**Background**
Paint shops that coat vehicle bodies and large panels need a six-axis painting robot arm. It works inside a spray booth, in solvent vapour that can explode (zone 1, IEC 60079 series). Its controller cabinet stands outside the booth. Overspray settles on every outside surface and is wiped off with solvent.

**Goals**
- Payload 45 kg, with its centre of mass up to 100 mm beyond the tool flange.
- Reach 2,606 mm from the waist axis to the wrist centre.
- Travel: waist a full circle; shoulder 200°; elbow 240° between the links; forearm roll and tool turn two full turns each; wrist tilt 110° each way.
- Top speed: waist, shoulder and elbow at least 160°/s; forearm roll and wrist tilt 220°/s; tool turn 320°/s.
- Return to a taught point within 0.5 mm.
- If control fails at full speed and payload, waist, shoulder and elbow must still be stopped mechanically. Whatever is spent in doing so is changed on site.

**Constraints**
- Mass below 650 kg.
- Floor: a steel plate with four M20 threads on 380 x 470 mm.
- Tool interface: ISO 9409-1-100-6-M8.
- Supply: three-phase 200 V from the cabinet and compressed air at 6 bar, both brought in at the foot.
- Three 6 mm air lines for the spray tool must be available near the root of the forearm.
- Volume: 300 a year.
- Cost: a middle-priced machine. Cost matters, but not at the expense of explosion safety.
- Maker: a medium-sized robot builder with turning, milling, gear cutting, welding and assembly, but no grinding of tooth flanks. Moulders, forges, foundries, extruders, sheet-metal shops, stampers, hardeners, grinders and coaters are within reach.

# The design

**What the brief asks of the joints**

1. **Link lengths.** I set the shoulder 150 mm ahead of the waist axis, the upper arm at 1,150, the elbow offset at 170 and the forearm at 1,295. Reach is 150 + 1,150 + √(170² + 1,295²) = 2,606 mm. The flange lies 175 beyond the wrist centre.

2. **Worst static load.** The payload weighs 45 × 9.81 = 441 N. Stretched out, it acts 2.73 m from the shoulder and asks 1,200 N m. The links add about 2,100 by estimate, so the shoulder must hold about 3,300 N m.

**Keeping sparks away from solvent**

3. **Pressurised rooms, not flameproof motors.** Four motors ride at the elbow. The shoulder's spare 400 N m is used up by 400 / (9.81 × 1.15) = 35 kg there, which heavy flameproof housings would soon eat into. Standard servos in air-flushed castings avoid that. A valve feeds four chokes of 100 l/min: three go by hose to the far ends of the motor rooms, one blows into the rear box. All air leaves past a switch set at 350 l/min. One blocked hose leaves 300, so the switch notices.

4. **Nothing electric past the elbow.** Motors in the wrist would need cables through two turns of forearm roll, and another flushed room. Instead the three wrist motors sit behind the forearm and drive it through its reducer, a 25 mm tube and a 12 mm shaft inside that tube.

**Carrying the arm from one side**

5. **Direct drives, no parallel link.** A link rod would let the elbow motor sit low, but a parallelogram locks at its dead points, 180° apart, and the elbow needs 240°. So the elbow motor rides at the elbow.

6. **One-sided upper arm.** A fork would need a second bearing and more width. The reducers have main bearings that take tilt, so one side is enough. That frees the outer end of the shoulder axis: cables enter the arm there through a duct with an 82 mm bore.

7. **Materials follow the load.** The base is grey iron. Turret and upper arm are ductile iron, because crash stops strike lugs and anvils cast on them. The castings from the elbow outward are A356 aluminium, to spare the shoulder.
   - Upper arm: a box of about 166 x 104 with 10 mm walls. The drive's peak of 7,800 N m over a section modulus of about 205,000 mm³ gives about 40 MPa.
   - Forearm: a 126 mm tube with a 7 mm wall. In work 1,780 N m at 2 g (point 9) over 75,000 mm³ gives 24 MPa.

**Torque, speed and lost motion**

8. **Gear pairs go before the reducers.** Flanks can't be ground, so pairs need backlash for the quench. The waist pair has 0.3 mm at a radius of 104. At the output that would be 0.3 / 104 × 2,606 = 7.5 mm at the wrist; ahead of a 35:1 reducer it is 0.21 mm.

| Axis | Motor, total ratio | Rated / peak, N m | Needed to hold, N m |
|---|---|---|---|
| Waist | 4 kW, 140 | 1,400 / 4,200 | none; acceleration only |
| Shoulder | 5.5 kW, 153 | 3,700 / 7,800 | about 3,300 |
| Elbow | 2.7 kW, 148 | 1,400 / 2,450 | about 1,050 |
| Forearm roll | 1 kW, 100 | 230 / 500 | about 135 |
| Wrist tilt | 1 kW, 102 | 225 / 500 | about 135 |
| Tool turn | 1 kW, 66 | 145 / 245 | 44 for each 100 mm off axis |

   The shoulder shows the method: 30 N m × 153 × 0.8 = 3,700, within the reducer's 3,720.

9. **Forearm bearing.** At 2 g the payload asks 883 N × 1.36 m = 1,200 N m of tilt, and forearm and wrist about 580 more. I specify main bearings for 2,000. An elbow crash asks far more. The payload, 1.58 m out, moves at 5 m/s, and while the cup folds by 12 mm, or 4.4°, it stops within 0.12 m, at about 100 m/s². That is 45 × 100 × 1.36 = 6,100 N m from the payload alone.

**Stopping a full circle**

10. **A stop that trails.** A fixed dog would take its own width and the lug's out of the circle. Here a lug under the turret pushes a steel slider along a curved track, 12° each way, to a buffer. With the slider in mid-track, the two meet at 180 − 5 − 6 = 169°, and the slider reaches the buffer at 181°.

11. **Cups that fold.** Waist, shoulder and elbow end on annealed stainless cups with urethane tips. Stretched out, the waist carries an estimated ½ × 748 kg m² × (3.14 rad/s)² = 3.7 kJ. A cup folding 36 mm at an estimated 103 kN takes that. Solid stops would pass the blow into the castings. Each cup is held by one M8, and the waist's are reached through a window with the turret in place.

**Cables through turning joints**

12. **Twist, not bending.** Loose wires and hoses run through a 64 mm sleeve at the waist and a 46 mm one at the elbow. They are clamped at mid-range. At the waist they twist 180° over 310 mm, or 580° a metre; the encoder cables bear 600. At the elbow 700 mm hang free. The three tool lines end on a panel below the forearm's root.

**Making 300 a year**

- Large links, hoods and duct: sand castings with cored rooms, machined at joints and rims. Dies would not pay at this number.
- Rear box and plates: laser-cut, so no tools. The box is stainless and welded tight; gaskets are FKM against hydrocarbon solvents, cut on a knife plotter, as a laser would free hydrogen fluoride.
- Collars, sleeves, pins, cups and flanges: turned.
- Gears: 16MnCr5, case-hardened, bores ground. Spur gears are hobbed and mitres milled. A shim behind each mitre sets its mesh.
- Stop block and slider: milled from tempered 42CrMo4.
- Bought: motors with brakes and absolute encoders, reducers, bearings, seals, purge valves and switches, connectors and conduit.

**Order of assembly and service**

1. Fit cable sleeve, stop block, cups and slider to the base. Lower the turret with its waist reducer and screw it from below.
2. Fit shoulder reducer and motor, then the upper arm with its cups.
3. Build the elbow housing with its drive and screw it to the arm.
4. Build forearm, collars, tube and shaft upright on the bench. Slide them into the elbow as one, then add the wrist motors.
5. Fit wrist body, head, reducers, gears and flange.
6. Fit duct and rear box, pull in and clip the harness, then fit the waist motor.
7. Close the covers, grease, leak-test, and set zeros with 6 mm pins and gauges.

Each gear room has grease plugs for inlet and outlet. Motors come out under their hoods. They take their brakes along, so for any but the waist's the arm and the tool are slung or propped first.

**Check against the brief**

- Payload: met on holding torque at all six axes, and on forearm tilt with 1,780 of 2,000 N m at 2 g. The elbow's peak is 2,450 / 1,050 = 2.3 times its resting load and could ask about 2,080, so the controller must cap acceleration. The tilt ratings of the other five reducers are still to be confirmed with their supplier.
- Reach: met, 2,606 mm.
- Travel: met. Waist 360°, shoulder 225°, elbow 270°, roll and tool turn 800° each, tilt 125° each way.
- Speed: met by the motors at 180, 250 and 360°/s; the reducers' speed limits are still to be confirmed with their supplier. The shoulder motor then turns at 30 × 153 = 4,590 of its 5,000 rpm. Under full load this lasts for seconds only: at rated torque 5.5 kW gives about 69°/s.
- Return within 0.5 mm: to be tested.
- Mechanical stopping: not met yet, and to be tested by dropping a weight on the cups. The brakes are counted on to absorb the rotors' energy, but a failed control can leave them open and the motor pushing; at the waist the push alone adds 4,200 N m × 0.19 rad = 0.8 kJ to a cup that is full at 3.7. Before release all three joints need larger cups, sized for links, rotors, gravity and push without brakes, with lugs, anvils and room to match. They must also fold further and at less force, until forearm and main bearing bear the crash: an elbow crash now asks over 6,000 N m of a bearing for 2,000 (point 9), and what it bears in a single shock is still to be confirmed with its supplier.
- Changing spent parts on site: not met yet for the turret's lug (see below) and the stop block. In the worst waist crash its sharp corners are estimated at 550 to 690 MPa, around its yield of 650. It can't come out under the turret, so before release its corners must be rounded, and the metal behind them thickened where that falls short, until they stay below yield at the new cups' force. The model has neither this change nor the larger cups yet: it still has the small cups, with lugs, anvils and room to suit them, and the block's sharp corners.
- Mass: not shown yet. The estimate of 590 kg lies 9% below 650, and the larger cups and lugs will use some of that; they must be added up before release.
- Explosion safety: to be tested and certified.
- Solvent wiping: not shown. FKM swells in ketones and esters, so the buyer must name the solvents before gaskets, seals and paint are settled.
- Floor, flange, supply and tool air: met, by four M20 bolts on 380 x 470 mm, six M8 on a 100 mm circle, 200 V and 6 bar through the conduit at the foot, and three 6 mm hoses.
- Cost: not costed; reducers, servos and castings must be quoted first.

**Trade-offs and open points**

- The waist harness has little margin in twist, and a crash to 192°, or further with longer cups, exceeds it once. This stays open: at 600° a metre, 192° needs 320 mm of free length, and longer cups need more.
- In the worst waist crash the lug's flank will bruise. It is cast on the turret, so it needs a screwed-on hard face that can be changed; the model has none yet.
- The wrist has no mechanical stops; the controller alone limits it. What a runaway tilt strikes past 125° is still to be worked out.
- Three hoods and the wrist body may hold small casting voids. First castings are sectioned, and all are leak-tested.

design.py (build123d, millimetres) builds the pieces and their assembly, and ends with product, the parts list, where each made piece names the folder of its shop programs. Its other words: bodies: what moves as one, the first standing still; joins: how the copies of a body hold; joints: a tree, each at 0 in the pose drawn; stops: copies that meet at the end of a range; loops: pins that close a linkage; couples: gears, screws, belts and cables; followers: pushed along until they touch; order: each copy with the way it comes from, and how far; show: about six seconds of the product at work; stands: false if it is held, hung or bolted down; mounted: what a wall, door or bench holds; pushed: stays until it is moved on; part_of: the larger machine; yearly: how many are made in a year; spec: the ratings, loads, sizes and flows of such a product; drives: what moves each axis; tools: tool points with their payload; harnesses: wires and cables with their ends, holds and runs, cut to length. Part 1 of 5:

FILE: design.py
"""Six-axis explosion-proof painting robot: 45 kg payload, 2606 mm reach. Millimetres and degrees."""
import math
from functools import cache
from typing import NamedTuple

from build123d import *


# ---------------------------------------------------------------- axes and pose
SHOULDER_X, SHOULDER_Z = -150, 565
UPPER_ARM, ELBOW_OFFSET, FOREARM, HAND = 1150, 170, 1295, 175
PAYLOAD = 45  # kg
LEAN, RISE = 23.5, 14.7  # upper arm back from upright; forearm above level

# Each piece is built about the origin of its link; base and turret share the product's.
ARM = Pos(SHOULDER_X, 0, SHOULDER_Z) * Rot(0, LEAN, 0)
ELBOW = ARM * Pos(0, 0, UPPER_ARM) * Rot(0, RISE - LEAN, 0)
FORE = ELBOW * Pos(0, 0, ELBOW_OFFSET)
WRIST = FORE * Pos(-FOREARM, 0, 0)
AXIS, SHOULDER, ARM_HEAD, NOSE = (0, 0), (SHOULDER_X, SHOULDER_Z), (0, UPPER_ARM), (0, ELBOW_OFFSET)

# ---------------------------------------------------------------- shop standards
STOCK, DRAFT, LEAD_IN = 3, 1.5, 0.5
SEAL_LEAD_IN, NO_LEAD_IN = (1, 30), (0, 45)  # width and angle at the mouth of a seat that takes an O-ring, and of one that centres nothing
SHAFT_CONE = (0.55, 1.5)  # what it takes off the diameter, and its length
LAND_CUTTER = (45, 4, 9)  # diameter, width and neck of the disc that cuts behind flanges
SEAT_STOCK = 1.5  # on a hood's flange, over the seats of its screws
GASKET_SHEET, GASKET = 1.2, 1  # as cut, and squeezed
BLEND, SMALL_BLEND, GREASE_WAY = 5, 3, 15
PILOT_PLAY, GROUND_PLAY = 0.06, 0.04  # come off each made spigot, and off those of motors and reducers
PIN_LAND, PIN_WAIST = 0.15, 0.7  # of a diamond pin's diameter: the width of its two lands, and its thickness between them
PIN_GRIP = 0.02  # its shank is p6, and so tight in any hole that is reamed H7
SLIP_FIT, BEARING_GRIP = 0.02, 0.01  # keyed hubs are ground G7, as their shafts have the bearings' size; seats of outer rings are M6, or G7 where the ring floats
PLUG_THREAD, PLUG_LENGTH = 13.16, 12  # G1/4
PITCH = {3: 0.5, 4: 0.7, 5: 0.8, 6: 1, 8: 1.25, 10: 1.5, 12: 1.75, PLUG_THREAD: 1.337, 14: 2, 16: 2, 20: 2.5, 24: 3}
CLEARANCE = {3: 3.4, 4: 4.5, 5: 5.5, 6: 6.6, 8: 9, 10: 11, 12: 13.5, 14: 15.5, 16: 17.5, 20: 24}
HEAD = {3: 5.5, 4: 7, 5: 8.5, 6: 10, 8: 13, 10: 16, 12: 18, 14: 21, 16: 24, 20: 30}  # ISO 4762
HEX_KEY = {3: 2.5, 4: 3, 5: 4, 6: 5, 8: 6, 10: 8, 12: 10, 14: 12, 16: 14, 20: 17}
# Keys by shaft: width, depth in shaft, in hub. DIN 6885 sections; the 12 shafts and the thin-walled 25 tube take smaller ones than the standard gives them.
KEYS = {12: (3, 1.8, 1.4), 19: (6, 3.5, 2.8), 22: (6, 3.5, 2.8), 25: (4, 2.5, 1.8), 28: (8, 4, 3.3), 35: (10, 5, 3.3)}
BEARINGS = {"6001": (12, 28, 8), "6005": (25, 47, 12), "6812": (60, 78, 10)}
RACEWAY, BALL_PLAY = 0.3, 0.03
DOME_NUTS = {4: (7, 3.2), 5: (8, 4)}  # DIN 1587: across flats, height of the hexagon
WASHERS = {6: (11, 1.6), 8: (15, 1.6)}  # ISO 7092, hardened and captive: outside, thickness
SERRATED = {5: (5.3, 9, 0.6), 6: (6.4, 10, 0.7)}  # contact washers for socket heads: bore, outside, thickness
DRILL_POINT, PRESSURE_ANGLE = 140, 20
# Backlash of each pair as it is cut. The quench (0.1% in size, 0.1 out of round) and the pilots' play leave 0.09 to 0.12 of it, the least of ISO/TR 10064-2
BACKLASH = {"J1": 0.3, "J3": 0.25, "wrist drive": 0.22, "wrist spur": 0.18, "mitre": 0.18}


# ---------------------------------------------------------------- the words that sizes are given in
class Side(NamedTuple):
    """A way to look at a piece: points are (u, v), levels run along w, and sign says from which end."""
    u: tuple
    v: tuple
    w: tuple
    sign: int
    origin: tuple = (0, 0, 0)

    @property
    def out(self):
        return Vector(self.w) * self.sign

    @property
    def back(self):
        return self._replace(sign=-self.sign)

    def at(self, level, point=AXIS):
        return Vector(self.origin) + Vector(self.u) * point[0] + Vector(self.v) * point[1] + Vector(self.w) * level

    def sheet(self, level):
        return Plane(self.at(level), x_dir=self.u, z_dir=Vector(self.u).cross(Vector(self.v)))

    def place(self, level, point=AXIS, turn=0):
        return Plane(self.at(level, point), x_dir=self.u, z_dir=self.out).location * Rot(0, 0, turn)


TOP = Side((1, 0, 0), (0, 1, 0), (0, 0, 1), 1)
RIGHT = Side((1, 0, 0), (0, 0, 1), (0, 1, 0), 1)
REAR = Side((0, 1, 0), (0, 0, 1), (1, 0, 0), 1)
BOTTOM, LEFT, FRONT = TOP.back, RIGHT.back, REAR.back


class Holes(NamedTuple):
    """Holes from level inward: "through", "flat" bottomed, "reamed", "tapped" blind or "tapped through"."""
    side: Side
    points: list
    level: float
    d: float
    depth: float
    kind: str = "through"


class Seat(NamedTuple):
    """A round recess from top down to floor, cut round a cast hole of diameter cored; lead is the width and angle of its chamfer."""
    side: Side
    centre: tuple
    d: float
    top: float
    floor: float
    cored: float = 0
    lead: tuple = (LEAD_IN, 45)


class Flat(NamedTuple):
    """A cast pad that is faced down to level; band is the width of its metal, if it is a rim, and walls the edges that metal stands beside."""
    side: Side
    outline: list
    level: float
    band: float = 0
    walls: tuple = ()


ALL_ROUND = (0, 1, 2, 3)


class Land(NamedTuple):
    """Bare seats for screws behind a flange: a disc comes in at level, as near to centre as radius, and runs along each arc (from, to)."""
    side: Side
    centre: tuple
    level: float
    radius: float
    arcs: list


class Dowels(NamedTuple):
    """Pins that are pressed, sunk deep, into the face at level joint, and clock what is screwed onto it.
    Where a pilot or a round pin at centre locates that piece they are diamond pins, with their lands along the circle about it; tail is what stands out at the back."""
    side: Side
    points: list
    d: int
    length: int
    joint: float
    sunk: float
    tail: float = 0
    centre: tuple = AXIS

    def places(self):
        side, centre = self.side, self.side.at(0, self.centre or AXIS)
        return [Plane(side.at(self.joint - side.sign * self.sunk, point), x_dir=side.at(0, point) - centre, z_dir=side.out).location for point in self.points]

    def seats(self, by=AXIS):
        return Holes(self.side, moved(self.points, by), self.joint, self.d, self.sunk + 0.5, "reamed")

    def sockets(self, gap=0):
        return Holes(self.side.back, self.points, self.joint + self.side.sign * gap, self.d, self.length - self.sunk - gap + 0.5, "reamed")


class Screws(NamedTuple):
    """Socket screws that bear at level head, with or without a captive washer, and enter their thread at level joint."""
    side: Side
    points: list
    d: int
    length: int
    head: float
    joint: float
    washer: bool = False

    @property
    def grip(self):
        return abs(self.head - self.joint)

    def places(self):
        return [self.side.place(self.head, point) for point in self.points]

    def clear(self):
        return Holes(self.side, self.points, self.head, CLEARANCE[self.d], self.grip)

    def passed(self, sheet):
        return Holes(self.side, self.points, self.joint, CLEARANCE[self.d], sheet)

    def behind(self, sheet):
        return [self.side.back.place(self.joint - self.side.sign * sheet, point) for point in self.points]

    def sunk(self, depth):
        return Holes(self.side, self.points, self.head + self.side.sign * depth, WASHERS[self.d][0] + 2.5 if self.washer else HEAD[self.d] + 1.5, depth, "flat")

    def tapped(self, through=0):
        return Holes(self.side, self.points, self.joint, self.d, through or self.length - self.grip + 2 * PITCH[self.d], "tapped through" if through else "tapped")


class Cover(NamedTuple):
    """A plate or flange, screwed with a gasket onto the face round an opening."""
    side: Side
    face: float
    outline: list
    opening: list
    thick: float
    points: list
    d: int
    length: int

    def above(self, height):
        return self.face + self.side.sign * (GASKET + height)

    @property
    def screws(self):
        return Screws(self.side, self.points, self.d, self.length, self.above(self.thick), self.face)


class Hood(NamedTuple):
    """A cast cover: its walls rise from foot through tiers of (height, setback of each edge).
    earth is the screw that bonds it and the way out from there; brows widen it to its flange's edge, with pockets for the screws."""
    cover: Cover
    foot: list
    tiers: list
    earth: tuple
    wall: float = 5
    brows: list = []

    def seat(self, point, angle, deeper=0):
        cover = self.cover
        return Land(cover.side.back, point, cover.above(cover.thick - deeper), -SERRATED[cover.d][1] / 2 - 0.5, [(angle, angle)])

    @property
    def land(self):
        screw, angle = self.earth
        return self.seat(self.cover.points[screw], angle, SERRATED[self.cover.d][2])


class Round(NamedTuple):
    """A turned piece: outside and inside are steps of (diameter, from, to), with rising levels; a cone spans any gap between two steps."""
    side: Side
    outside: list
    inside: list = []


class Gear(NamedTuple):
    """Spur teeth on the widest step of a blank; lock is the level and size of its set screw, if it is keyed."""
    module: float
    teeth: int
    backlash: float
    blank: Round
    lock: tuple = ()
    screws: Screws = None


class Mitre(NamedTuple):
    """A straight bevel gear of a 1:1 pair: the cone's apex is the origin, and the hub bears with a shim on a face at z = -mount."""
    module: float
    teeth: int
    face: float
    bore: float
    hub: float
    mount: float
    lock: tuple


class Buffer(NamedTuple):
    """A cup that folds under a blow; it stands on z = 0."""
    d: float
    length: float

    @property
    def reach(self):
        return self.length + TIP_PROUD


class Motor(NamedTuple):
    """An AC servo with brake and encoder: its flange stands on z = 0 and its shaft points down."""
    square: float
    length: float
    pilot: float
    circle: float
    screw: int
    flange: float
    shaft: float
    reach: float


class Reducer(NamedTuple):
    """Outside steps of case, carrier and input; race is where the main bearings lie, and ring the pilot's O-ring."""
    side: Side
    case: list
    carrier: list
    input: list
    bore: float
    race: tuple
    ring: tuple
    ratio: int


def polar(radius, angle, centre=AXIS):
    return centre[0] + radius * math.cos(math.radians(angle)), centre[1] + radius * math.sin(math.radians(angle))


def circle_of(count, d, first=0, centre=AXIS):
    return [polar(d / 2, first + 360 * k / count, centre) for k in range(count)]


def clusters(d, middles, count, step):
    return [polar(d / 2, middle + step * (k - (count - 1) / 2)) for middle in middles for k in range(count)]


def grid(us, vs):
    return [(u, v) for u in us for v in vs]


def moved(points, by):
    return [(u + by[0], v + by[1], *rest) for u, v, *rest in points]


# An outline is a list of corners (u, v, radius).
def rectangle(u0, u1, v0, v1, radius):
    return [(u0, v0, radius), (u1, v0, radius), (u1, v1, radius), (u0, v1, radius)]


def square(size, radius, centre=AXIS):
    return moved(rectangle(-size / 2, size / 2, -size / 2, size / 2, radius), centre)


def disc(d, centre=AXIS):
    return square(d, d / 2, centre)


def flipped(points):
    return [(u, -v, *rest) for u, v, *rest in reversed(points)]


def symmetric(half):
    return half + flipped(half)


def around(before, centre, radius, after):
    """The corners that lead from before, anticlockwise round a circle, to after."""
    def touch(point, way):
        du, dv = point[0] - centre[0], point[1] - centre[1]
        return math.degrees(math.atan2(dv, du) + way * math.acos(radius / math.hypot(du, dv)))
    start = touch(before, 1)
    step = (touch(after, -1) - start) % 360 / 2
    return [before, *((*polar(radius / math.cos(math.radians(step / 2)), start + step * k, centre), radius) for k in (0.5, 1.5)), after]


def grown(outline, by):
    """The outline with each edge moved outward; by is one size, or one for each edge."""
    count = len(outline)
    by = by if isinstance(by, list) else [by] * count
    edges = list(zip(outline, outline[1:] + outline[:1]))
    way = math.copysign(1, sum(a[0] * b[1] - a[1] * b[0] for a, b in edges))
    normals = [(way * (b[1] - a[1]) / math.dist(a[:2], b[:2]), way * (a[0] - b[0]) / math.dist(a[:2], b[:2])) for a, b in edges]
    corners = []
    for k, (u, v, radius) in enumerate(outline):
        (a, b), (c, d), p, q = normals[k - 1], normals[k], by[k - 1], by[k]
        det = a * d - b * c
        change = max(p, q) * math.copysign(1, det * way)
        corners.append((u + (p * d - q * b) / det, v + (a * q - c * p) / det, max(radius + change, min(radius, 4))))
    return corners


def wedge(inner, outer, half, radius):
    """An outline on the u axis, whose flanks point at the origin from half an angle to each side."""
    return symmetric([(u, -u * math.tan(math.radians(half)), radius) for u in (inner, outer)])


def bow(radius, half):
    """The corner that makes an arc about the origin, over half an angle to each side of the u axis."""
    return radius / math.cos(math.radians(half)), 0, radius


def coned(steps):
    """The steps of a shaft, with a slim cone at each end that leads it into seals and bearings."""
    (first, start, _), (last, _, end), (drop, length) = steps[0], steps[-1], SHAFT_CONE
    return [(first - drop, start, start), *((d, max(low, start + length), min(high, end - length)) for d, low, high in steps), (last - drop, end, end)]


def seat_of(bearing):
    return BEARINGS[bearing][1] - BEARING_GRIP


def motor_screws(motor, side, face, centre):
    return Screws(side, circle_of(4, motor.circle, 45, centre), motor.screw, {5: 16, 8: 25, 12: 30}[motor.screw], face + side.sign * motor.flange, face)


# ---------------------------------------------------------------- motors
J1_MOTOR = Motor(130, 232, 110, 145, 8, 12, 28, 55)
J2_MOTOR = Motor(174, 218, 114.3, 200, 12, 18, 35, 79)
J3_MOTOR = Motor(130, 200, 110, 145, 8, 12, 22, 50)
WRIST_MOTOR = Motor(80, 158, 70, 90, 5, 8, 19, 35)
MOTOR_PILOT, MOTOR_SHOULDER, ENCODER_CAP = 3, 8, 36
SOCKET_BOX, SOCKET_DROP, SOCKET_APART = (70, 18, 30), 76, 14  # the terminal box on a large motor's side
RACE, UNIT_AIR, O_RING_CORD, O_RING_GROOVE, SET_SCREW = 4, 0.1, 2.5, (2, 3.4), 6
END_SOCKETS = {"power": (0, 12), "encoder": (0, -12)}  # on a wrist motor's end

# ---------------------------------------------------------------- base
BASE_PLAN = symmetric([(-225, -172, 12), (-185, -190, 12), (-157, -205, 12), (-157, -262, 10), (117, -262, 10), (117, -200, 14), (223, -200, 14), (223, -262, 10), (307, -262, 10)])
BASE_UNDER, BASE_TOP, BASE_STEP, BASE_SEAT, BASE_REAR, BASE_WALL = 12, 157, 127, 180, 310, 11
BASE_STEPS = [rectangle(-200, -88, -290, -202, 8), rectangle(200, 330, -290, -204, 8)]
BASE_VALLEY = [(-275, [(-86, 170, 6), (-31, 111, 10), (23, 111, 10), (74, 170, 6)]), (-186, [(-60, 185, 6), (-31, 158, 10), (23, 158, 10), (50, 185, 6)])]
BASE_NECK = [(0, 150, 0), (186, 150, 0), (173, 162, 6), (172, BASE_SEAT + STOCK, 0), (0, BASE_SEAT + STOCK, 0)]
BASE_HUMP, HUMP_X = [(-197, 140, 4), (-197, 170, 6), (-165, 203, 6), (-105, 203, 6), (-98, 140, 4)], (178, 296)
HUMP_GUSSET, GUSSET_X = [(-150, 198, 4), (-172, 198, 6), (-240, 122, 2), (-150, 122, 4)], (286, 304)
HUMP_PAD, HUMP_TOP = rectangle(228, 268, -158, -124, 5), 208
HUMP_HOLES = Holes(TOP, grid((248,), (-141, 141)), HUMP_TOP, 8, 12, "tapped")  # for hose brackets
# The block of the J1 stop stands on this seat: two hardened dowels take the blow, and two screws of 12.9 hold it down
STOP_SEAT, STOP_SEAT_TOP, STOP_SEAT_BOSS, STOP_SEAT_UNDER = rectangle(196, 280, -78, 78, 8), 165, rectangle(194, 282, 36, 76, 12), 127
STOP_HOLES_Y, STOP_FLANGE_TOP = (-56, 56), 195
J1_STOP_SCREWS = Screws(TOP, grid((262,), STOP_HOLES_Y), 16, 50, STOP_FLANGE_TOP, STOP_SEAT_TOP)
J1_STOP_DOWELS = Dowels(TOP, grid((214,), STOP_HOLES_Y), 16, 40, STOP_SEAT_TOP, 22, centre=None)
STOP_SEAT_CUTS = [Flat(TOP, STOP_SEAT, STOP_SEAT_TOP, 44), J1_STOP_SCREWS.tapped(), J1_STOP_DOWELS.seats()]
BASE_LEDGE, LEDGE_TOP = [(-196, -150, 5), (-150, -194, 5), (-96, -194, 5), (-96, -168, 5), (-158, -124, 5)], 160
FEET = [[(-223, -158, 8), (-223, -236, 12), (-198, -260, 12), (-142, -260, 8), (-142, -158, 8)], rectangle(110, 238, -259, -186, 10)]
FOOT_HEIGHT = 30
ANCHOR_WASHER = (21, 38, 12)
ANCHORS = Screws(TOP, grid((-190, 190), (-235, 235)), 20, 40, FOOT_HEIGHT - 2 + ANCHOR_WASHER[2], 0)  # floor pattern 380 x 470; they go on 30 into the floor plate
BASE_ROOM = symmetric([(-212, -160, 15), (-144, -192, 15), (-144, -249, 12), (104, -249, 12), (104, -187, 20), (294, -187, 15)])
BASE_CEILING, BASE_SIDE_CEILING, BASE_MOUTH = 143, 102, 356
SHOULDER_ROOM_X, SHOULDER_WALL = (-72, 128), 14  # between the steps the ceiling follows the valleys
HUMP_ROOM, HUMP_ROOM_X = [(-177, 125, 0), (-177, 167, 8), (-158, 187, 8), (-119, 187, 8), (-112, 125, 0)], (193, 281)
BASE_EYES = Holes(TOP, grid((-122, 265), (-234, 234)), BASE_STEP - 1, 12, 14, "tapped")  # for the transport brackets
BASE_SIDE, BASE_SIDE_HOLES, BASE_EARTH = 258, [(280, 107), (280, 56)], (281, 26)
BASE_SIDE_PAD = rectangle(263, 299, 15, 123, 4)
BASE_PLUG, BASE_PLUG_FACE, BASE_PLUG_BOSS = (-28, 168), -186, [(-76, 179, 2), (-42, 148, 2), (-14, 148, 2), (14, 179, 2)]
BOTTOM_PLATE = Cover(BOTTOM, 11, disc(394), disc(BASE_MOUTH), 3, circle_of(8, 376, 22.5), 6, 12)
BASE_PORT = Cover(REAR, BASE_REAR, rectangle(-105, 105, 36, 150, 10), rectangle(-72, 72, 48, 134, 20), 8, grid((-90, 90), (52, 93, 134)), 8, 20)

J1 = Reducer(TOP, [(296, 172, BASE_SEAT), (350, BASE_SEAT, 262)], [(276, 176, 268)], [(100, 180, 274)], 76, (200, 244), (296, 176), 35)
J1_CASE_SCREWS = Screws(BOTTOM, circle_of(12, 322, 15), 12, 60, 144, BASE_SEAT)
J1_CARRIER_SCREWS = Screws(BOTTOM, circle_of(9, 248, 16), 14, 100, 191, 268)
J1_GEAR = Gear(2, 104, BACKLASH["J1"], Round(TOP, [(112, -3, 8), (212, 8, 28)], [(100, -3, 0), (76, 0, 16), (170, 16, 28)]), screws=Screws(TOP, circle_of(6, 88), 6, 25, 16, 0))
J1_PINION = Gear(2, 26, BACKLASH["J1"], Round(TOP, [(56, -55, -31), (44, -31, -8)], [(28, -55, -8)]), (-19, 6))
J1_MOTOR_ANGLE = 36
J1_MOTOR_AT = polar(J1_GEAR.module * (J1_GEAR.teeth + J1_PINION.teeth) / 2, J1_MOTOR_ANGLE)
J1_SLEEVE = Round(TOP, [(80 - PILOT_PLAY, 146, 154), (116, 154, 160), (72, 160, 314), (67.7, 322, 322)], [(64, 146, 322)])  # with the cone of DIN 3760
J1_SLEEVE_SCREWS = Screws(TOP, circle_of(4, 100, 45), 5, 14, 160, 154)
EDGE_BUSH = (2, 12, 5)  # wall, length and lip of the rubber bushes in the sleeves' mouths
J1_SEAL = (72, 90, 10)  # DIN 3760

# ---------------------------------------------------------------- rear box
BOX_FRONT, BOX_BACK, BOX_HALF, BOX_FLOOR, BOX_ROOF, BOX_SHEET = BASE_PORT.above(BASE_PORT.thick), 591, 270, 30, 195, 4
BOX_LID = Cover(TOP, BOX_ROOF, rectangle(336, 514, -258, 258, 4), rectangle(362, 488, -232, 232, 12), 4, grid((350, 500), (-244, -122, 0, 122, 244)), 5, 14)
CONDUIT_AT = (390, 97)
GLAND_PLATE = Cover(LEFT, -BOX_HALF, rectangle(324, 462, 39, 168, 3), disc(76, CONDUIT_AT), 8, grid((336, 450), (50, 156)), 5, 18)
GLAND_SCREWS = Screws(LEFT, circle_of(4, 98, 10, CONDUIT_AT), 5, 16, GLAND_PLATE.above(GLAND_PLATE.thick + 8), GLAND_PLATE.above(GLAND_PLATE.thick))
GLAND_FLANGE = Round(TOP, [(110, 0, 8)], [(78, 0, 4), (64, 4, 8)])
GLAND = Round(TOP, [(84, 8, 36), (80, 36, 54)], [(64, 8, 24), (75, 24, 54)])
CABLE_SEAL, SEAL_OVERSIZE, CABLE_GRIP = 5, 0.6, 0.9  # the flange squeezes it to 4; each hole is this share of its cable
# The motor cable's cores bundle to 35; screen and jacket make it 40.
SEAL_HOLES = {"power": ((6, -9), 40), "signals": (polar(24, 168), 9), "purge": (polar(25, 44), 10),
              **{name: (polar(24, 141 - 23 * k), 6) for k, name in enumerate(("air 1", "air 2", "air 3", "purge circuit"))}}
POWER_AT = moved([SEAL_HOLES["power"][0]], CONDUIT_AT)[0]  # the motor cable runs straight from the seal, through its cleat, to the socket
HOSE_CLAMP, HOSE_CLAMP_LEVEL, HOSE_CLAMP_TURN = (GLAND.outside[-1][0], 81.6, 12), 41, 160
CONDUIT_D, CONDUIT_ROOT, CONDUIT_BORE, CONDUIT_BEND, CONDUIT_SWEEP, CONDUIT_RIBS = 75, 70, 64, 1400, 11, 28
NAME_PLATE = rectangle(468, 584, 100, 138, 2)
NAME_SCREWS = Screws(LEFT, grid((474, 578), (119,)), 4, 10, -BOX_HALF - 2, -BOX_HALF)
DECK_OUTLINE, DECK_SHEET = rectangle(336, 504, -244, 238, 6), 8  # welded onto the floor, which closes its tapped holes
BOX_INNER_FLOOR = BOX_FLOOR + BOX_SHEET
BOX_DECK = BOX_INNER_FLOOR + DECK_SHEET
BRACKET_Y, BRACKET_X, BRACKET_TOP, BRACKET_FOOT, BRACKET_SHEET = -120, (POWER_AT[0] - 60, POWER_AT[0] + 62), 140, 36, 3
BRACKET_SCREWS = Screws(TOP, grid((BRACKET_X[0] + 32, BRACKET_X[1] - 8), (BRACKET_Y - 24,)), 5, 8, BOX_DECK + BRACKET_SHEET, BOX_DECK)
SOCKET_AT, SOCKET_FLANGE, SOCKET_BODY = POWER_AT, (111, 38, 5), (92, 34, 16)  # insert of size 24 B
SOCKET_SCREWS = Screws(RIGHT, moved(grid((-52, 52), (-13.5, 13.5)), SOCKET_AT), 3, 8, BRACKET_Y + SOCKET_FLANGE[2], BRACKET_Y)
BOX_UNIONS = grid([POWER_AT[0] + 25 * k - 12 for k in range(3)], (123,))
CLEAT_AT, CLEAT_SIZE, CLEAT_WALL = (POWER_AT[0], -220), (64, 22), 5  # its rubber liner is drawn as the cap squeezes it onto the cable's jacket
CLEAT_SCREWS = Screws(TOP, moved(grid((-26, 26), (0,)), CLEAT_AT), 5, 60, BOX_DECK + 54, BOX_DECK)
BOX_ACCESS = Holes(REAR, BASE_PORT.points, BOX_BACK + BOX_SHEET, PLUG_THREAD, BOX_SHEET, "tapped through")  # plugged; a driver reaches the box screws through them
BOARD_AT, BOARD_SIZE, BOARD_HOLES, STANDOFF = (425, 140), (110, 90, 1.6), grid((-50, 50), (-40, 40)), 14
VALVE_AT, VALVE_SIZE, SWITCH_AT, SWITCH_SIZE, UNIT_FOOT = (472, -196), (26, 44, 82), (425, 212), (44, 26, 40), 4
BATTERY_AT, BATTERY_SIZE, TERMINAL_AT, TERMINAL_SIZE = (425, 48), (72, 40, 38), (476, -66), (20, 48, 22)
# The valve lets 100 l/min through each of four chokes: by hose to the far end of each motor room, and into the near end of the box.
# Its supply is 6 bar through a hose of 10 x 7, which loses 0.8 bar over 10 m at these 400 l/min.
# All of it comes back through the robot and leaves at the box's far end, past a switch that closes at 350 l/min: one shut hose keeps it open.
# The cap on the turret is the safety valve.
OUTLET_AT, OUTLET_BODY, OUTLET_THREAD, OUTLET_BORE, OUTLET_NUT = (392, 138), (50, 46), (32, 1.5, 16), 24, (41, 7)
VALVE_INLET, VALVE_OUTLETS = (-VALVE_SIZE[0] / 2, 10, 72), [(VALVE_SIZE[0] / 2, 0, z) for z in (14, 26, 38)]
BREATHER_AT, BREATHER_ROOM, SWITCH_PORT = (480, 212), 32, (12, 0, SWITCH_SIZE[2])  # the switch's reference to the booth's air
UNIT_SCREW = (4, 10)  # as on the name plate
VALVE_SCREWS = Screws(TOP, moved(grid((0,), (-28, 28)), VALVE_AT), *UNIT_SCREW, BOX_DECK + UNIT_FOOT, BOX_DECK)
SWITCH_SCREWS = Screws(TOP, moved(grid((-28, 28), (0,)), SWITCH_AT), *UNIT_SCREW, BOX_DECK + UNIT_FOOT, BOX_DECK)
BATTERY_SCREWS = Screws(TOP, moved(grid((-42, 42), (0,)), BATTERY_AT), *UNIT_SCREW, BOX_DECK + UNIT_FOOT, BOX_DECK)
TERMINAL_SCREWS = Screws(TOP, moved(grid((0,), (-30, 30)), TERMINAL_AT), *UNIT_SCREW, BOX_DECK + UNIT_FOOT, BOX_DECK)

# ---------------------------------------------------------------- turret
TURRET_UNDER, TURRET_FLANGE, TURRET_DECK, GEAR_CEILING = 265, 278, 335, 308
TURRET_RIM = 207
TURRET_DRUM = [(0, TURRET_UNDER, 0), (175, TURRET_UNDER, 0), (178, TURRET_UNDER - STOCK, 0), (TURRET_RIM, TURRET_UNDER - STOCK, 4),
               (TURRET_RIM, TURRET_FLANGE, 3), (172, TURRET_FLANGE, 6), (166, TURRET_DECK, 8), (0, TURRET_DECK, 0)]
DOG_RADIUS, DOG_STEP = 192, 15  # where a booth narrows the swing, its dogs lie on the flange's faced underside, with four screws and three dowels, and meet the slider of the J1 stop
TURRET_STOP_CUTS = [Flat(BOTTOM, disc(2 * TURRET_RIM), TURRET_UNDER, 32),
                    Holes(BOTTOM, [polar(DOG_RADIUS, DOG_STEP * k) for k in range(-10, 12)], TURRET_UNDER, 8, 13, "tapped through"),
                    Holes(BOTTOM, [polar(DOG_RADIUS, DOG_STEP * (k + 0.5)) for k in range(-10, 11) if k != 4], TURRET_UNDER, 12, 8, "reamed")]  # none at the zero hole
DRUM_PAD, DRUM_PAD_ANGLE, DRUM_PAD_FACE = rectangle(-50, 50, 286, 331, 7), -128, 176
DRUM_RECESS = rectangle(-38, 38, 297, 345, 6)
DRUM_PLUGS = [polar(126, -155), polar(126, -97)]
RING_D, RING_FACE = 356, -5
TURRET_RING = [(0, RING_FACE, 0), (RING_D / 2, RING_FACE, 5), (RING_D / 2, 20, 8), (163, 42, 6), (0, 42, 0)]
TURRET_CHEEK = [(-192, 272, 6), (-20, 272, 6), (-20, 560, 6), (-322, 560, 6), (-313, 505, 40)]
TURRET_SHELF, SHELF_Y = [(-258, 402, 5), (-243, 362, 8), (-150, 322, 20), (40, 322, 6), (40, 402, 5)], (20, 150)
TURRET_GUSSET = [(366, rectangle(-245, -230, 20, 148, 4)), (460, rectangle(-293, -281, 20, 148, 4)), (580, rectangle(-306, -290, 20, 48, 4))]
GUSSET_BEAD, BEAD_Y = [(-297, 458, 2), (-249, 364, 2), (-238, 369, 2), (-286, 463, 2)], (141, 152)
TURRET_HORN, HORN_Y = [(-92, 690, 5), (-10, 640, 5), (-16, 826, 8), (-46, 841, 6), (-92, 841, 6)], (22, 48)
HORN_SCREW = Screws(LEFT, [(-52, 822)], 10, 16, HORN_Y[0] + 1, HORN_Y[0] + 1)
RING_PADS = [(rectangle(-172, -128, 720, 749, 4), -4, 22), ([(*polar(r, a, SHOULDER), 3) for r, a in ((170, 108), (184, 108), (184, 128), (170, 128))], -3, 14)]
TURRET_HALL, HALL_TOP = [(-70, -62, 8), (5, -62, 8), (5, -245, 6), (130, -245, 6), (130, 20, 6), (-70, 20, 6)], 406
HALL_PAD = rectangle(-62, -2, 344, 396, 5)
ANVIL_FEET = [[(-192, 356, 3), (-140, 356, 3), (-158, 398, 10)], [(-8, 398, 3), (-62, 398, 3), (-62, 408, 6)]]  # the corners behind the faces that the J2 buffers meet
ANVIL_HALF, ANVIL_Y = 17, (2, -34)
RING_RIB = [(-78, 8, 14), (-56, 76, 11), (-30, 66, 11), (-58, 10, 30)]  # stands in the cable way, and carries the rear foot of the J2 ring on the deck
TURRET_WAYS = [(22, -264, 8), (113, -264, 8), (113, 138, 10), (-160, 138, 12), (-160, 8, 12), *RING_RIB, (-58, -50, 10), (-4, -50, 10), (22, -76, 10)]
WAY_CEILING, SHELF_ROOM = 393, [(-236, 390, 6), (-220, 364, 6), (-190, 350, 6), (-140, 338, 6), (-140, 390, 6)]
VENT_AT, VENT_FACE = (-35, 326), -194
VENT_BOSS = [(-66, 272, 5), (28, 272, 5), (28, 364, 12), (-48, 364, 12), (-70, 338, 12)]
VENT_WAY = rectangle(-174, -136, -54, 18, 6)
VENT_D, VENT_LENGTH, VENT_THREAD = 58, 31, 24

J1_HOOD_FOOT = [(33, 24, 8), (63, -18, 8), (180, -18, 10), (180, 152, 14), (33, 152, 14)]
J1_HOOD = Hood(Cover(TOP, 412, grown(J1_HOOD_FOOT, [4, 15, 15, 15, 15]), grown(J1_HOOD_FOOT, [-3, -5, -5, -5, -4]), 7,
                     [(80, -26), (172, -26), (188, 67), (172, 160), (42, 160), (25, 62)], 6, 16), J1_HOOD_FOOT, [(170, [3, 3, 3, 3, 2])], (2, 0), 4)
HOOD_PLATE = Cover(LEFT, -20, rectangle(70, 158, 452, 546, 6), rectangle(86, 142, 468, 530, 8), 4, grid((78, 150), (460, 538)), 4, 12)
PLATE_RIM, PLATE_RISE = 17, 1  # the hood plate and the access plate have a bare rim round a raised panel
J2_HOOD_FOOT = [(-257, 458, 6), (-238, 425, 14), (-55, 425, 11), (-43, 437, 11), (-43, 652, 11), (-55, 664, 11), (-245, 664, 11), (-257, 652, 11)]
J2_HOOD = Hood(Cover(RIGHT, 78, grown(J2_HOOD_FOOT, 15), grown(J2_HOOD_FOOT, -5), 7, grid((-265, -35), (470, 630)) + grid((-215, -85), (417, 672)), 6, 16), J2_HOOD_FOOT,
               [(155, [25, 12, 11, 3, 3, 3, 3, 3]), (206, [70, 70, 86, 48, 66, 48, 66, 48])], (3, 0))

# ---------------------------------------------------------------- J2
J2 = Reducer(RIGHT, [(270, -92, -20), (325, -20, 10), (284, 10, 24)], [(250, -100, 22)], [(56, -76, 22)], 35, (-70, -10), (284, 17), 153)
J2_CASE_SCREWS = Screws(LEFT, circle_of(16, 304, 11.25, SHOULDER), 12, 45, -20, 10)
J2_MOTOR_FACE, J2_PLUG, J2_PLUG_FACE = 52, polar(130, 90, SHOULDER), 41
HUB_CLUSTERS, HUB_PLUG = (33, 153, 273), (-78, -78)
HUB_SCREWS = Screws(LEFT, clusters(226, HUB_CLUSTERS, 5, 13), 10, 45, -126, -100)
HUB_BOLTS = Screws(LEFT, clusters(176, HUB_CLUSTERS, 2, 21), 16, 50, -126, -100)

# ---------------------------------------------------------------- shoulder duct
DUCT_OUTLINE = [(42, 312, 30), (134, 312, 14), (134, 410, 10), *around((68, 412, 20), SHOULDER, 75, (-18, 326, 60))]
DUCT_BACK, DUCT_WALL = -252, 6
DUCT_FOOT = grown(DUCT_OUTLINE, -13)
DUCT_POINTS = [polar(68.5, 128, SHOULDER), polar(68.5, 40, SHOULDER), (-190, 508), (-96, 413), (-22, 340), (125, 321), (122, 403.5), (3, 481)]
DUCT_BROWS = [[*around((-20, 519, 5), SHOULDER, 73, (*polar(74, 205, SHOULDER), 5)), (*polar(52, 205, SHOULDER), 5), (-37, 505, 5)],
              [(92, 314, 5), (132, 314, 12), (132, 390, 4), (110, 409, 4), (92, 409, 5)]]
BROW_HEIGHT, BROW_POCKET = 27, 15
DUCT_LID = Hood(Cover(LEFT, -270, DUCT_OUTLINE, grown(DUCT_FOOT, -4), 6, DUCT_POINTS, 5, 16), DUCT_FOOT, [(30, 3)], (7, 42), 4, DUCT_BROWS)
DUCT_PORT = Cover(LEFT, -251, rectangle(5, 130, 318, HALL_TOP, 8), rectangle(22, 113, TURRET_DECK - 2, WAY_CEILING, 4), 8, grid((48, 96), (326, 399)), 6, 20)
DUCT_SPIGOT, DUCT_BORE, DUCT_SPIGOT_END = 92 - PILOT_PLAY, 82, -232
J2_SLEEVE = Round(RIGHT, [(100, DUCT_BACK - 1, -232), (95.3, -224, -224)], [(92, DUCT_BACK - 1, -224)])  # the seal's hard track, bonded onto the spigot
J2_SEAL = (100, 120, 12)  # DIN 3760

# ---------------------------------------------------------------- upper arm
ARM_ROWS = [(112, 83, -236, -120), (270, 82, -236, -118), (330, 82, -237, -122), (420, 83, -238, -134), (620, 85, -241, -147), (910, 88, -247, -154)]  # z, half width, outer y, inner y
ARM_NECK = (1030, 107, -238, -166)
ARM_CORNER, ARM_WALL = 14, 10
HUB_D, HUB_INNER, HUB_FACE, HUB_RIM = 296, -36, -127, -137
HUB_WEB = around((-74, 290, 6), AXIS, HUB_D / 2, (74, 290, 6))
HUB_RAMP = [(-30, 178, 0), (-57, 194, 12), (-68, 234, 60), (-124, 300, 0), (-30, 300, 0)]
HUB_RELIEF = [(-125, [(-30, 132, 0), (-66, 152, 12), (-86, 226, 60), (-124, 302, 0), (-30, 302, 0)]), (-56, moved(HUB_RAMP, (2, 4)))]  # the web's front corner clears the vent while a buffer folds
HUB_SKIRT = 276
SKIRT_NOTCH = [(-30, -72, 0), (-62, -106, 20), (-62, -160, 0), (-30, -160, 0)]
HUB_POCKET = [(-140, 150, 3), (-56, 150, 8), (-56, 176, 8), (-80, 226, 40), (-118, 270, 8), (-140, 270, 3)]
HUB_POCKETS_X = [(-68, -28), (-16, 16), (28, 68)]
BOSS_D, BOSS_END, BOSS_ROOM, SADDLE = 144, -246, 110, 44
STOP_BOSS, STOP_BOSS_D, STOP_BOSS_END = (-119, -58), 24, -162
RIM_NOTCH = [(*polar(r, a), 2) for r, a in ((125, 190), (165, 186), (165, 220), (125, 216))]
HEAD_D, HEAD_INNER, HEAD_FLOOR = 216, -160, -184
HEAD_OUTLINE = around((HEAD_D / 2, 1024, 6), ARM_HEAD, HEAD_D / 2, (-HEAD_D / 2, 1024, 6))
HEAD_OPENING = around((89, 1062, 14), ARM_HEAD, 89, (-89, 1062, 14))
ELBOW_PLATE = Cover(LEFT, -244, HEAD_OUTLINE, HEAD_OPENING, 8, [*(polar(99, angle, ARM_HEAD) for angle in (25, 70, 110, 155)), *grid((-99, 99), (1097,)), *grid((-65, 65), (1035,))], 6, 20)
ELBOW_PLATE_BOLTS = Screws(LEFT, grid((-95, 95), (1046,)), 10, 25, ELBOW_PLATE.above(8), ELBOW_PLATE.face)
HEAD_PLUG = polar(71, 30, ARM_HEAD)  # the grease outlet of J3: it stands on a boss of the arm, in a hole of the plate
HEAD_PLUG_BOSS, HEAD_PLUG_HOLE = around((*polar(100, 41, ARM_HEAD), 2), HEAD_PLUG, 16, (*polar(100, 19, ARM_HEAD), 2)), 22
ARM_EARTH_SCREW = Screws(LEFT, [(-22, 165)], 5, 8, -157, -156)
ACCESS_PLATE = Cover(LEFT, -239, square(150, 6, (0, 189)), square(108, 14, (0, 189)), 4, grid((-65, 65), (124, 254)), 6, 14)

# ---------------------------------------------------------------- J3
J3 = Reducer(RIGHT, [(220, -156, -138), (268, -138, -100), (220, -100, -88)], [(196, -163, -90)], [(78, -156, -86)], 56, (-132, -108), (220, -94), 37)
J3_CASE_SCREWS = Screws(LEFT, circle_of(16, 244), 10, 55, -138, -100)
J3_CARRIER_SCREWS = Screws(LEFT, clusters(146, (90, 210, 330), 4, 20), 10, 40, HEAD_FLOOR + 1, -163)
J3_GEAR = Gear(1.5, 104, BACKLASH["J3"], Round(TOP, [(90, -3, 4), (159, 4, 20)], [(78, -3, 0), (56, 0, 11), (125, 11, 20)]), screws=Screws(TOP, circle_of(6, 67), 5, 20, 11, 0))
J3_PINION = Gear(1.5, 26, BACKLASH["J3"], Round(TOP, [(42, -51, -33), (35, -33, -8)], [(22, -51, -8)]), (-19, 5))
J3_MOTOR_ANGLE, J3_MOTOR_FACE, J3_CEILING = -11.25, -32, -60
J3_MOTOR_AT = polar(J3_GEAR.module * (J3_GEAR.teeth + J3_PINION.teeth) / 2, J3_MOTOR_ANGLE)
J3_SLEEVE = Round(RIGHT, [(90, -188, -183), (58 - PILOT_PLAY, -183, -170), (52, -170, -53), (48.3, -46, -46)], [(46, -188, -46)])  # with the cone of DIN 3760
J3_SLEEVE_SCREWS = Screws(LEFT, circle_of(4, 76, 45), 5, 14, -188, -183)
J3_SEAL = (52, 68, 8)  # DIN 3760

# ---------------------------------------------------------------- elbow housing
SLOPE_ANGLE, SLOPE_ENDS = 35, (-246, 134)
SLOPE = Side(tuple(Vector(1, 0, 0).rotate(Axis.Y, SLOPE_ANGLE)), (0, 1, 0), tuple(Vector(0, 0, 1).rotate(Axis.Y, SLOPE_ANGLE)), 1, (141, 0, 159))
ELBOW_LEFT, ELBOW_RIGHT, ELBOW_WALL, ELBOW_ROUND = -97, 137, 8, 7
ELBOW_SECTION = [(ELBOW_LEFT, -160, 0), (ELBOW_RIGHT, -160, 0), (ELBOW_RIGHT, 297, 10), (-60, 297, 10), (ELBOW_LEFT, 271, 10)]
ELBOW_PROFILE = [(-165, -90, 8), (70, -133, 160), (190, -114, 14), (190, 0, 30), (252, 92, 8), (252, 330, 8), (-100, 330, 8), (-100, 60, 20), (-128, 26, 10), (-165, 26, 8)]
GEAR_CASE, GEAR_CASE_FRONT = [(-80, 150, 14), (112, 110, 14), (112, 270, 30), (60, 299, 8), (-58, 299, 8), (-80, 280, 14)], -124
GEAR_CASE_PAD, GEAR_CASE_PAD_FACE = rectangle(-52, 54, 272, 296, 4), -129
GEAR_CASE_HOLES = Holes(FRONT, grid((-30, 40), (285,)), GEAR_CASE_PAD_FACE + 1, 8, 12, "tapped")
NOSE_D, NOSE_FACE = 194, -180
ELBOW_NOSE = [(0, NOSE_FACE - STOCK, 0), (NOSE_D / 2, NOSE_FACE - STOCK, 0), (NOSE_D / 2, -160, 4), (84, -150, 10), (79, -96, 0), (0, -96, 0)]
STOP_BLOCK, STOP_BLOCK_Y = [(*polar(r, a), 2) for r, a in ((140, 130), (178, 130), (172, 152), (140, 152))], (-126, -90)
STOP_ROOT = [(-165, 158, 10), (-160, 80, 10), (-106, 36, 10), (-85, 120, 10), (-96, 160, 10)]
STOP_RIB = [(-158, 92, 6), (-150, 52, 30), (-156, 14, 6), (-96, 14, 6), (-96, 92, 6)]
ELBOW_BEAD, ELBOW_BEAD_Y = [(-146, -88, 4), (-130, -101, 8), (-76, -111, 8), (-58, -104, 4)], (-88, -62)
STOP_PLATE = (33, 24, 5)  # on each end of the block, where a J3 buffer meets it
PLATE_SCREW, PLATE_SCREW_HEAD = Screws(TOP, [AXIS], 5, 16, STOP_PLATE[2], 0), 11.2  # ISO 10642
J2_RANGE, J3_RANGE, OVERRUN = (-135, 90), (-80, 190), 1  # the buffers' tips meet this much further on
# Four buffers are screwed to two lugs on the inner side of the upper arm. A urethane tip takes a light touch; the annealed cup bears the drive's peak, folds in a crash, and is then changed.
#        drive's peak   sets by   folds at: mean, most   stroke            takes: full speed and payload
# J2     43 kN          0.3       103, 131 kN            32, 10 degrees    3.3 kJ
# J3     16 kN          0         66, 80 kN              12, 4.4 degrees   0.79 kJ
J2_BUFFER, J3_BUFFER, BUFFER_BORE, BUFFER_FLOOR = Buffer(24, 66), Buffer(22.5, 34), 19, 5
BUFFER_SCREW = Screws(TOP, [AXIS], 8, 16, BUFFER_FLOOR, 0)
TIP_PROUD, TIP_STEM = 2, 8
J2_BUFFER_RADIUS, J2_BUFFER_Y, J2_BUFFER_ANGLES, J2_BUFFER_LEAD = 182, -21.5, (-21, 26), 18  # each lies on the tangent at its angle, with its tip this far beyond
J2_LUG, J2_LUG_ROOT = [(167, -60, 0), (203, -60, 0), (203, -8, 3), (167, -8, 3)], rectangle(-48, 62, 160, 200, 12)
J3_LUG = [(141, -168, 0), (181, -168, 0), (179, -102.5, 3), (144, -102.5, 3)]
ELBOW_PLUGS = [(-113, 208), (-148, -38)]  # grease for the wrist drives' gears; test point for the purge pressure
GEAR_CASE_PLUG, GEAR_CASE_PLUG_FACE = (-112, 142), 113  # its outlet

J3_PLUG, J3_PLUG_FACE = (-24, -80), -131
ELBOW_HOOD_FOOT = [(-226, -56, 12), (-190, -85, 12), (-30, -85, 12), (118, 17, 12), (118, 125, 12), (-226, 125, 12)]
ELBOW_HOOD = Hood(Cover(TOP, 0, grown(ELBOW_HOOD_FOOT, 12), grown(ELBOW_HOOD_FOOT, [-5, -2, -2, -2, -2, -9]), 5,
                        [(-194, -90), (-90, -91), (40, -44), (124, 25), (124, 118), (0, 131), (-130, 131), (-232, 110), (-232, -10)], 5, 14),
                  ELBOW_HOOD_FOOT, [(92, [80, 2, 3, 126, 4, 130])], (5, 90), 4)
SLOPE_COVER = ELBOW_HOOD.cover._replace(side=SLOPE)
J3_HOOD_FOOT = rectangle(20, 172, -96, 78, 12)
J3_HOOD = Hood(Cover(RIGHT, 140, grown(J3_HOOD_FOOT, 14), grown(J3_HOOD_FOOT, -4), 6, grid((13, 179), (-70, -8, 54)) + grid((96,), (-103, 85)), 5, 16), J3_HOOD_FOOT, [(42, 2)], (4, 0), 4)
PANEL = Cover(FRONT, -167, rectangle(-90, 134, -82, 22, 4), rectangle(-68, 112, -60, 2, 10), 3, grid((-80, 22, 124), (-73, 13)), 6, 14)
PANEL_UNIONS = [(-34, -27), (28, -29), (62, -29)]
UNION_THREAD, UNION_TAIL, UNION_NOSE = 12, 18, 52

# ---------------------------------------------------------------- J1 stop
# J1 turns a whole circle, so its stop trails: a lug under the front of the turret's flange takes a slider along a curved track in a block on the base,
# until the slider meets a buffer at either end. The flange runs close over the slider: it keeps it in the track, and upright under a blow.
J1_RANGE, LUG_HALF, SLIDER_HALF = (-180, 180), 5, 6
SLIDER_TRAVEL = LUG_HALF + SLIDER_HALF + OVERRUN  # each way from the middle, to a buffer's tip
J1_LUG, J1_LUG_END, J1_LUG_ROOT = wedge(-205, -178, LUG_HALF, 1), 250, 1
TRACK_INNER, TRACK_OUTER, TRACK_FLOOR, TRACK_KERB, TRACK_CORNER = 182, 212, 218, 223, 6.5
SLIDER_PLAY, SLIDER_TOP = 0.1, TURRET_UNDER - 0.5
SLIDER_FLANK = [(*polar(radius / math.cos(math.radians(lean)), -SLIDER_HALF), 1) for radius, lean in ((TRACK_INNER + SLIDER_PLAY, SLIDER_HALF), (TRACK_OUTER - SLIDER_PLAY, 1))]
SLIDER = [*SLIDER_FLANK, bow(TRACK_OUTER - SLIDER_PLAY, SLIDER_HALF - 1), *flipped(SLIDER_FLANK)]  # flat on the inside, so that it also runs where the track ends straight
# The cup has the J2 buffer's wall, folds by 36 at most, and is screwed on from behind. It lies on a tangent, square to the slider's flank when it is half folded.
J1_BUFFER, J1_BUFFER_FLOOR, J1_BUFFER_RADIUS, J1_BUFFER_Z, J1_HALF_FOLD = Buffer(J2_BUFFER.d, 76), 8, 194, 236, 5
J1_BUFFER_ANGLE = SLIDER_TRAVEL + SLIDER_HALF + J1_HALF_FOLD
J1_ANVIL_FACE = J1_BUFFER.reach - (J1_BUFFER_RADIUS - BUFFER_BORE / 2 + LEAD_IN) * math.tan(math.radians(J1_HALF_FOLD))  # along that tangent
J1_ANVIL, J1_ANVIL_STOCK = 25, 2  # its thickness, and what is milled off the flame-cut end to seat the screw
J1_BUFFER_SCREW = Screws(BOTTOM, [AXIS], 8, 35, -J1_ANVIL, 0)
J1_BLOCK_INNER, J1_BLOCK_OUTER, J1_BLOCK_SHOULDER, J1_BLOCK_REAR, J1_BLOCK_HALF, J1_BLOCK_TOP = 178, 234, 236, 278, 78, J1_LUG_END - 1
J1_BLOCK_WINDOW = 50  # half its width: the cups are changed through it, with the turret in place
J1_BLOCK_FOOT, WING_UNDER, HUMP_NOTCH_TOP = 97, 190, 206  # the wings stand out from the foot, and are notched over the base's humps
WING_RELIEF, HUMP_NOTCH = (rectangle(front, 230, J1_BLOCK_FOOT, 185, 10.5) for front in (116, 174))

# ---------------------------------------------------------------- wrist drives in the elbow, about the forearm's axis
DRIVE_MODULE, DRIVE_TEETH, PINION_TEETH, DRIVE_BACKLASH = 1.5, 64, 32, BACKLASH["wrist drive"]
DECK_FRONT, WRIST_MOTOR_FACE = -88, -70
WRIST_MOTOR_ANGLES = {"J4": -23, "J5": 47, "J6": 116}
WRIST_MOTORS_AT = {axis: polar(DRIVE_MODULE * (DRIVE_TEETH + PINION_TEETH) / 2, angle) for axis, angle in WRIST_MOTOR_ANGLES.items()}
PINION_REACH = {"J4": 85, "J5": 69, "J6": 35}
LONG_PINIONS = ("J4", "J5")  # a bearing inside their teeth runs on a pin of the housing, and takes the tooth force off the motor's shaft
WRIST_PINIONS = {axis: Gear(DRIVE_MODULE, PINION_TEETH, DRIVE_BACKLASH, Round(TOP, [(51, -reach, 14 - reach), (32, 14 - reach, -8)],
                                                                                    [(seat_of("6001"), -reach, 8 - reach), (25, 8 - reach, -37), (19, -37, -8)] if axis in LONG_PINIONS else [(19, -reach, -8)]), (-14, 5))
                 for axis, reach in PINION_REACH.items()}
PINION_PIN, PIN_SEAT = Round(TOP, [(12.03, -7.5, 0), (16, 0, 1.5), (11.99, 1.5, 11), (10, 13, 13)]), (12, 8)
PIN_FLOORS = {axis: WRIST_MOTOR_FACE - PINION_REACH[axis] - 3 for axis in LONG_PINIONS}
# Tube and shaft are located at the wrist. Their rear bearings float against wave springs, which take up the forearm's growth and the links' tolerances.
WAVE_SPRINGS, WAVE_STRIP, WAVE_HEIGHT, WAVE_FREE = {"Tube": (39, 46), "Shaft": (22, 27.5)}, 0.4, 3, 5
J4_GEAR = Gear(DRIVE_MODULE, DRIVE_TEETH, DRIVE_BACKLASH, Round(TOP, [(84, -3, 6), (99, 6, 18)], [(72, -3, 0), (36, 0, 6 - WAVE_HEIGHT), (BEARINGS["6005"][1] + SLIP_FIT, 6 - WAVE_HEIGHT, 18)]),
               screws=Screws(TOP, circle_of(6, 60), 4, 20, 13, 0))
J5_GEAR = Gear(DRIVE_MODULE, DRIVE_TEETH, DRIVE_BACKLASH, Round(TOP, [(32, 0, 4), (99, 4, 16), (40, 16, 27)], [(25, 0, 27)]), (21.5, 5))
J6_GEAR = Gear(DRIVE_MODULE, DRIVE_TEETH, DRIVE_BACKLASH, Round(TOP, [(17, 0, 4), (99, 4, 16), (30, 16, 26)], [(12, 0, 26)]), (21, 4))
J5_GEAR_X = -142
TUBE_D, TUBE_BORE, TUBE_ENDS, TUBE_KEYS, TUBE_KEY = 25, 15, (24 - FOREARM, -115), (36 - FOREARM, -129), 16
SHAFT_D, SHAFT_ENDS, SHAFT_KEYS, SHAFT_KEY = 12, (-42 - FOREARM, -78), (-24 - FOREARM, -100), 12
DRIVE_SHAFT = Round(REAR, coned([(SHAFT_D, *SHAFT_ENDS)]))
NEEDLE, NEEDLE_SEAL, NEEDLE_SEAT = (12, 16, 10), (11.6, 16.4, 3), 15.97  # drawn cup HK1210 and its sealing ring as moulded, both pressed in
NEEDLE_DEPTH = NEEDLE[2] + NEEDLE_SEAL[2] + 0.5
TUBE_RELIEF, TUBE_SEAL = 24.8, (30, 52, 7)  # between its seats the tube is ground under size, so that bearings slide along it; DIN 3760
TUBE_SLEEVE = Round(TOP, [(28.4, 0, 3), (TUBE_SEAL[0], 6, 18)], [(TUBE_D + SLIP_FIT, 0, 18)])  # a seal's hard track, bonded on; the front one is a bearing's shoulder too
FRONT_SLEEVE_X, REAR_SLEEVE_X, SLEEVE_LENGTH = 154 - FOREARM, -246, TUBE_SLEEVE.inside[0][2]
TUBE_SEATS = [(TUBE_ENDS[0], 59 - FOREARM), (FRONT_SLEEVE_X - 13, FRONT_SLEEVE_X + SLEEVE_LENGTH), (REAR_SLEEVE_X - SLEEVE_LENGTH, REAR_SLEEVE_X), (J5_GEAR_X - 13, TUBE_ENDS[1])]
TUBE_STEPS = sorted([*((TUBE_D, *seat) for seat in TUBE_SEATS), *((TUBE_RELIEF, a[1], b[0]) for a, b in zip(TUBE_SEATS, TUBE_SEATS[1:]))], key=lambda step: step[1])
DRIVE_TUBE = Round(REAR, coned(TUBE_STEPS),
                   [(NEEDLE_SEAT, TUBE_ENDS[0], TUBE_ENDS[0] + NEEDLE_DEPTH), (TUBE_BORE, TUBE_ENDS[0] + NEEDLE_DEPTH, TUBE_ENDS[1] - NEEDLE_DEPTH), (NEEDLE_SEAT, TUBE_ENDS[1] - NEEDLE_DEPTH, TUBE_ENDS[1])])
STEADY = Round(TOP, [(TUBE_BORE - 0.15, 0, 20)], [(SHAFT_D + 0.2, 0, 20)])  # bonded into the tube and greased; keeps the long shaft from whirling
STEADY_X = sum(TUBE_ENDS) / 2
STEADY_HOLE = Holes(RIGHT, [(STEADY_X + 10, 0)], TUBE_D / 2, 3, (TUBE_D - TUBE_BORE) / 2 + 0.5)  # the compound is injected here

# ---------------------------------------------------------------- J4 and forearm
J4 = Reducer(REAR, [(162, -240, -196), (190, -196, NOSE_FACE), (150, NOSE_FACE, -172)], [(124, -246, -174)], [(72, -238, -160)], 32, (-234, -186), (150, -176), 50)
J4_CASE_SCREWS = Screws(FRONT, circle_of(16, 175, 11.25), 6, 30, -196, NOSE_FACE)
REAR_COLLAR = Round(REAR, [(112 - PILOT_PLAY, -296, -291), (162, -291, -242)], [(104, -296, -262), (TUBE_SEAL[1], -262, -255), (44, -255, -246), (124, -246, -242)])
COLLAR_GROOVE = (161, -270, 1.5)  # diameter, level, width
COLLAR_SCREWS = Screws(FRONT, circle_of(10, 88), 8, 30, -262, -246, washer=True)
FOREARM_REAR, FOREARM_FRONT = -291, -1129
# The backs of both flanges are cast with a chamfer, of which the milled seats leave 0.5
FOREARM_SKIN = [(81, -302.5, 0), (79, -304.5, 0), (65.5, -304.5, 0), (65, -336, 0), (63, -380, 0), (60.5, -1015, 60), (42, -1070, 40), (42, -1119.5, 0), (56.5, -1119.5, 0), (58, -1121.5, 0)]
FOREARM_ROOM = [(53, -310, 0), (56, -345, 0), (54, -1012, 50), (34, -1068, 40)]
FOREARM_RIB, FOREARM_RIB_WIDTH = [(30, -1005, 0), (59.5, -1005, 0), (56, -1123, 0), (30, -1123, 0)], 18
FOREARM_BOSSES, FOREARM_BOSS_D, FOREARM_BOSS_TOP = [(-555, 0), (-895, 0)], 30, 75
# The screws of rear collar, forearm, wrist body and J5 cap bear with hardened washers on bare machined seats; M8 are drawn to 17 kN and M6 to 9 kN, which is 150 MPa on the aluminium.
FOREARM_REAR_SCREWS = Screws(FRONT, circle_of(12, 147, 15), 8, 30, -303, FOREARM_REAR, washer=True)
NECK_CLUSTERS = (45, 135, 225, 315)
NECK_POINTS, NECK_LANDS = clusters(100, NECK_CLUSTERS, 4, 15), (42.5, [(angle - 15, angle + 15) for angle in NECK_CLUSTERS])
FOREARM_FRONT_SCREWS = Screws(REAR, NECK_POINTS, 6, 16, -1121, FOREARM_FRONT, washer=True)

# ---------------------------------------------------------------- wrist, about its centre
NECK_FACE, NECK_BORE = 148, 62
FRONT_COLLAR = Round(REAR, [(56, 46, 128), (NECK_BORE - PILOT_PLAY, 128, NECK_FACE), (117, NECK_FACE, FOREARM + FOREARM_FRONT), (74 - PILOT_PLAY, FOREARM + FOREARM_FRONT, 170)],
                     [(seat_of("6005"), 46, 58), (41, 58, 142), (seat_of("6005"), 142, 154), (49, 154, 163), (TUBE_SEAL[1], 163, 170)])  # two bearings locate the drive tube, and keep it from whirling
NECK_SCREWS = Screws(FRONT, NECK_POINTS, 6, 20, 136, NECK_FACE, washer=True)
NECK_BACK = NECK_SCREWS.head - 1.5  # as cast
NECK_SECTION = symmetric([(-43, -22, 6), (-26, -38, 6), (26, -38, 6), (41, -22, 6)])
NECK_PAD, NECK_PAD_FACE, NECK_LUG, NECK_LUG_END = rectangle(62, 88, -14, 14, 3), -47, rectangle(34, 60, -24, -4, 4), -45
WRIST_PLUG, WRIST_PLUG_FACE, BODY_PLUG, BODY_PLUG_FACE = (113, 0), 45, (-14, -7), 35  # grease in and out
BODY_LEFT, BODY_RIGHT, BODY_DISC, BODY_NOSE = -46, 40, 124, -50
BODY_BOSS, BODY_BOSS_END = 72, -52  # round the cartridge
LARGE_MITRE = Mitre(2, 28, 10, 25, 40, 46, (-33.5, 5))
SMALL_MITRE = Mitre(2, 18, 7, 12, 24, 32, (-26, 4))
MITRE_ADDENDUM, MITRE_DEDENDUM = 0.85, 1.1
SHIM, SHIM_D = 1, {12: 17, 25: 32}  # behind each mitre, by its bore; picked at assembly for the contact pattern and 0.1 to 0.18 of backlash
MITRE_SLOT = 1.5  # no gap is narrower than its cutter
J5 = Reducer(RIGHT, [(146, 44, 60), (186, 60, 72), (146, 72, 86)], [(66, 36.5, BODY_RIGHT), (126, BODY_RIGHT, 84)], [(25, 24, 46), (46, 46, 84)], 0, (54, 76), (146, 53), 51)
J5_CARRIER_SCREWS = Screws(LEFT, clusters(108, (90, 270), 4, 17), 8, 45, 9, BODY_RIGHT, washer=True)
J5_CASE_SCREWS = Screws(RIGHT, circle_of(16, 168, 16), 6, 30, 77, 60, washer=True)
J5_CAP = Round(RIGHT, [(186, 72, 77), (154, 77, 93)], [(146, 72, 89)])
HEAD_RING, HEAD_RING_Y = around((-112, -56, 6), AXIS, 96, (-112, 56, 6)), (46, 60)
HEAD_FRONT, HEAD_BLOCK_D = -129, 152
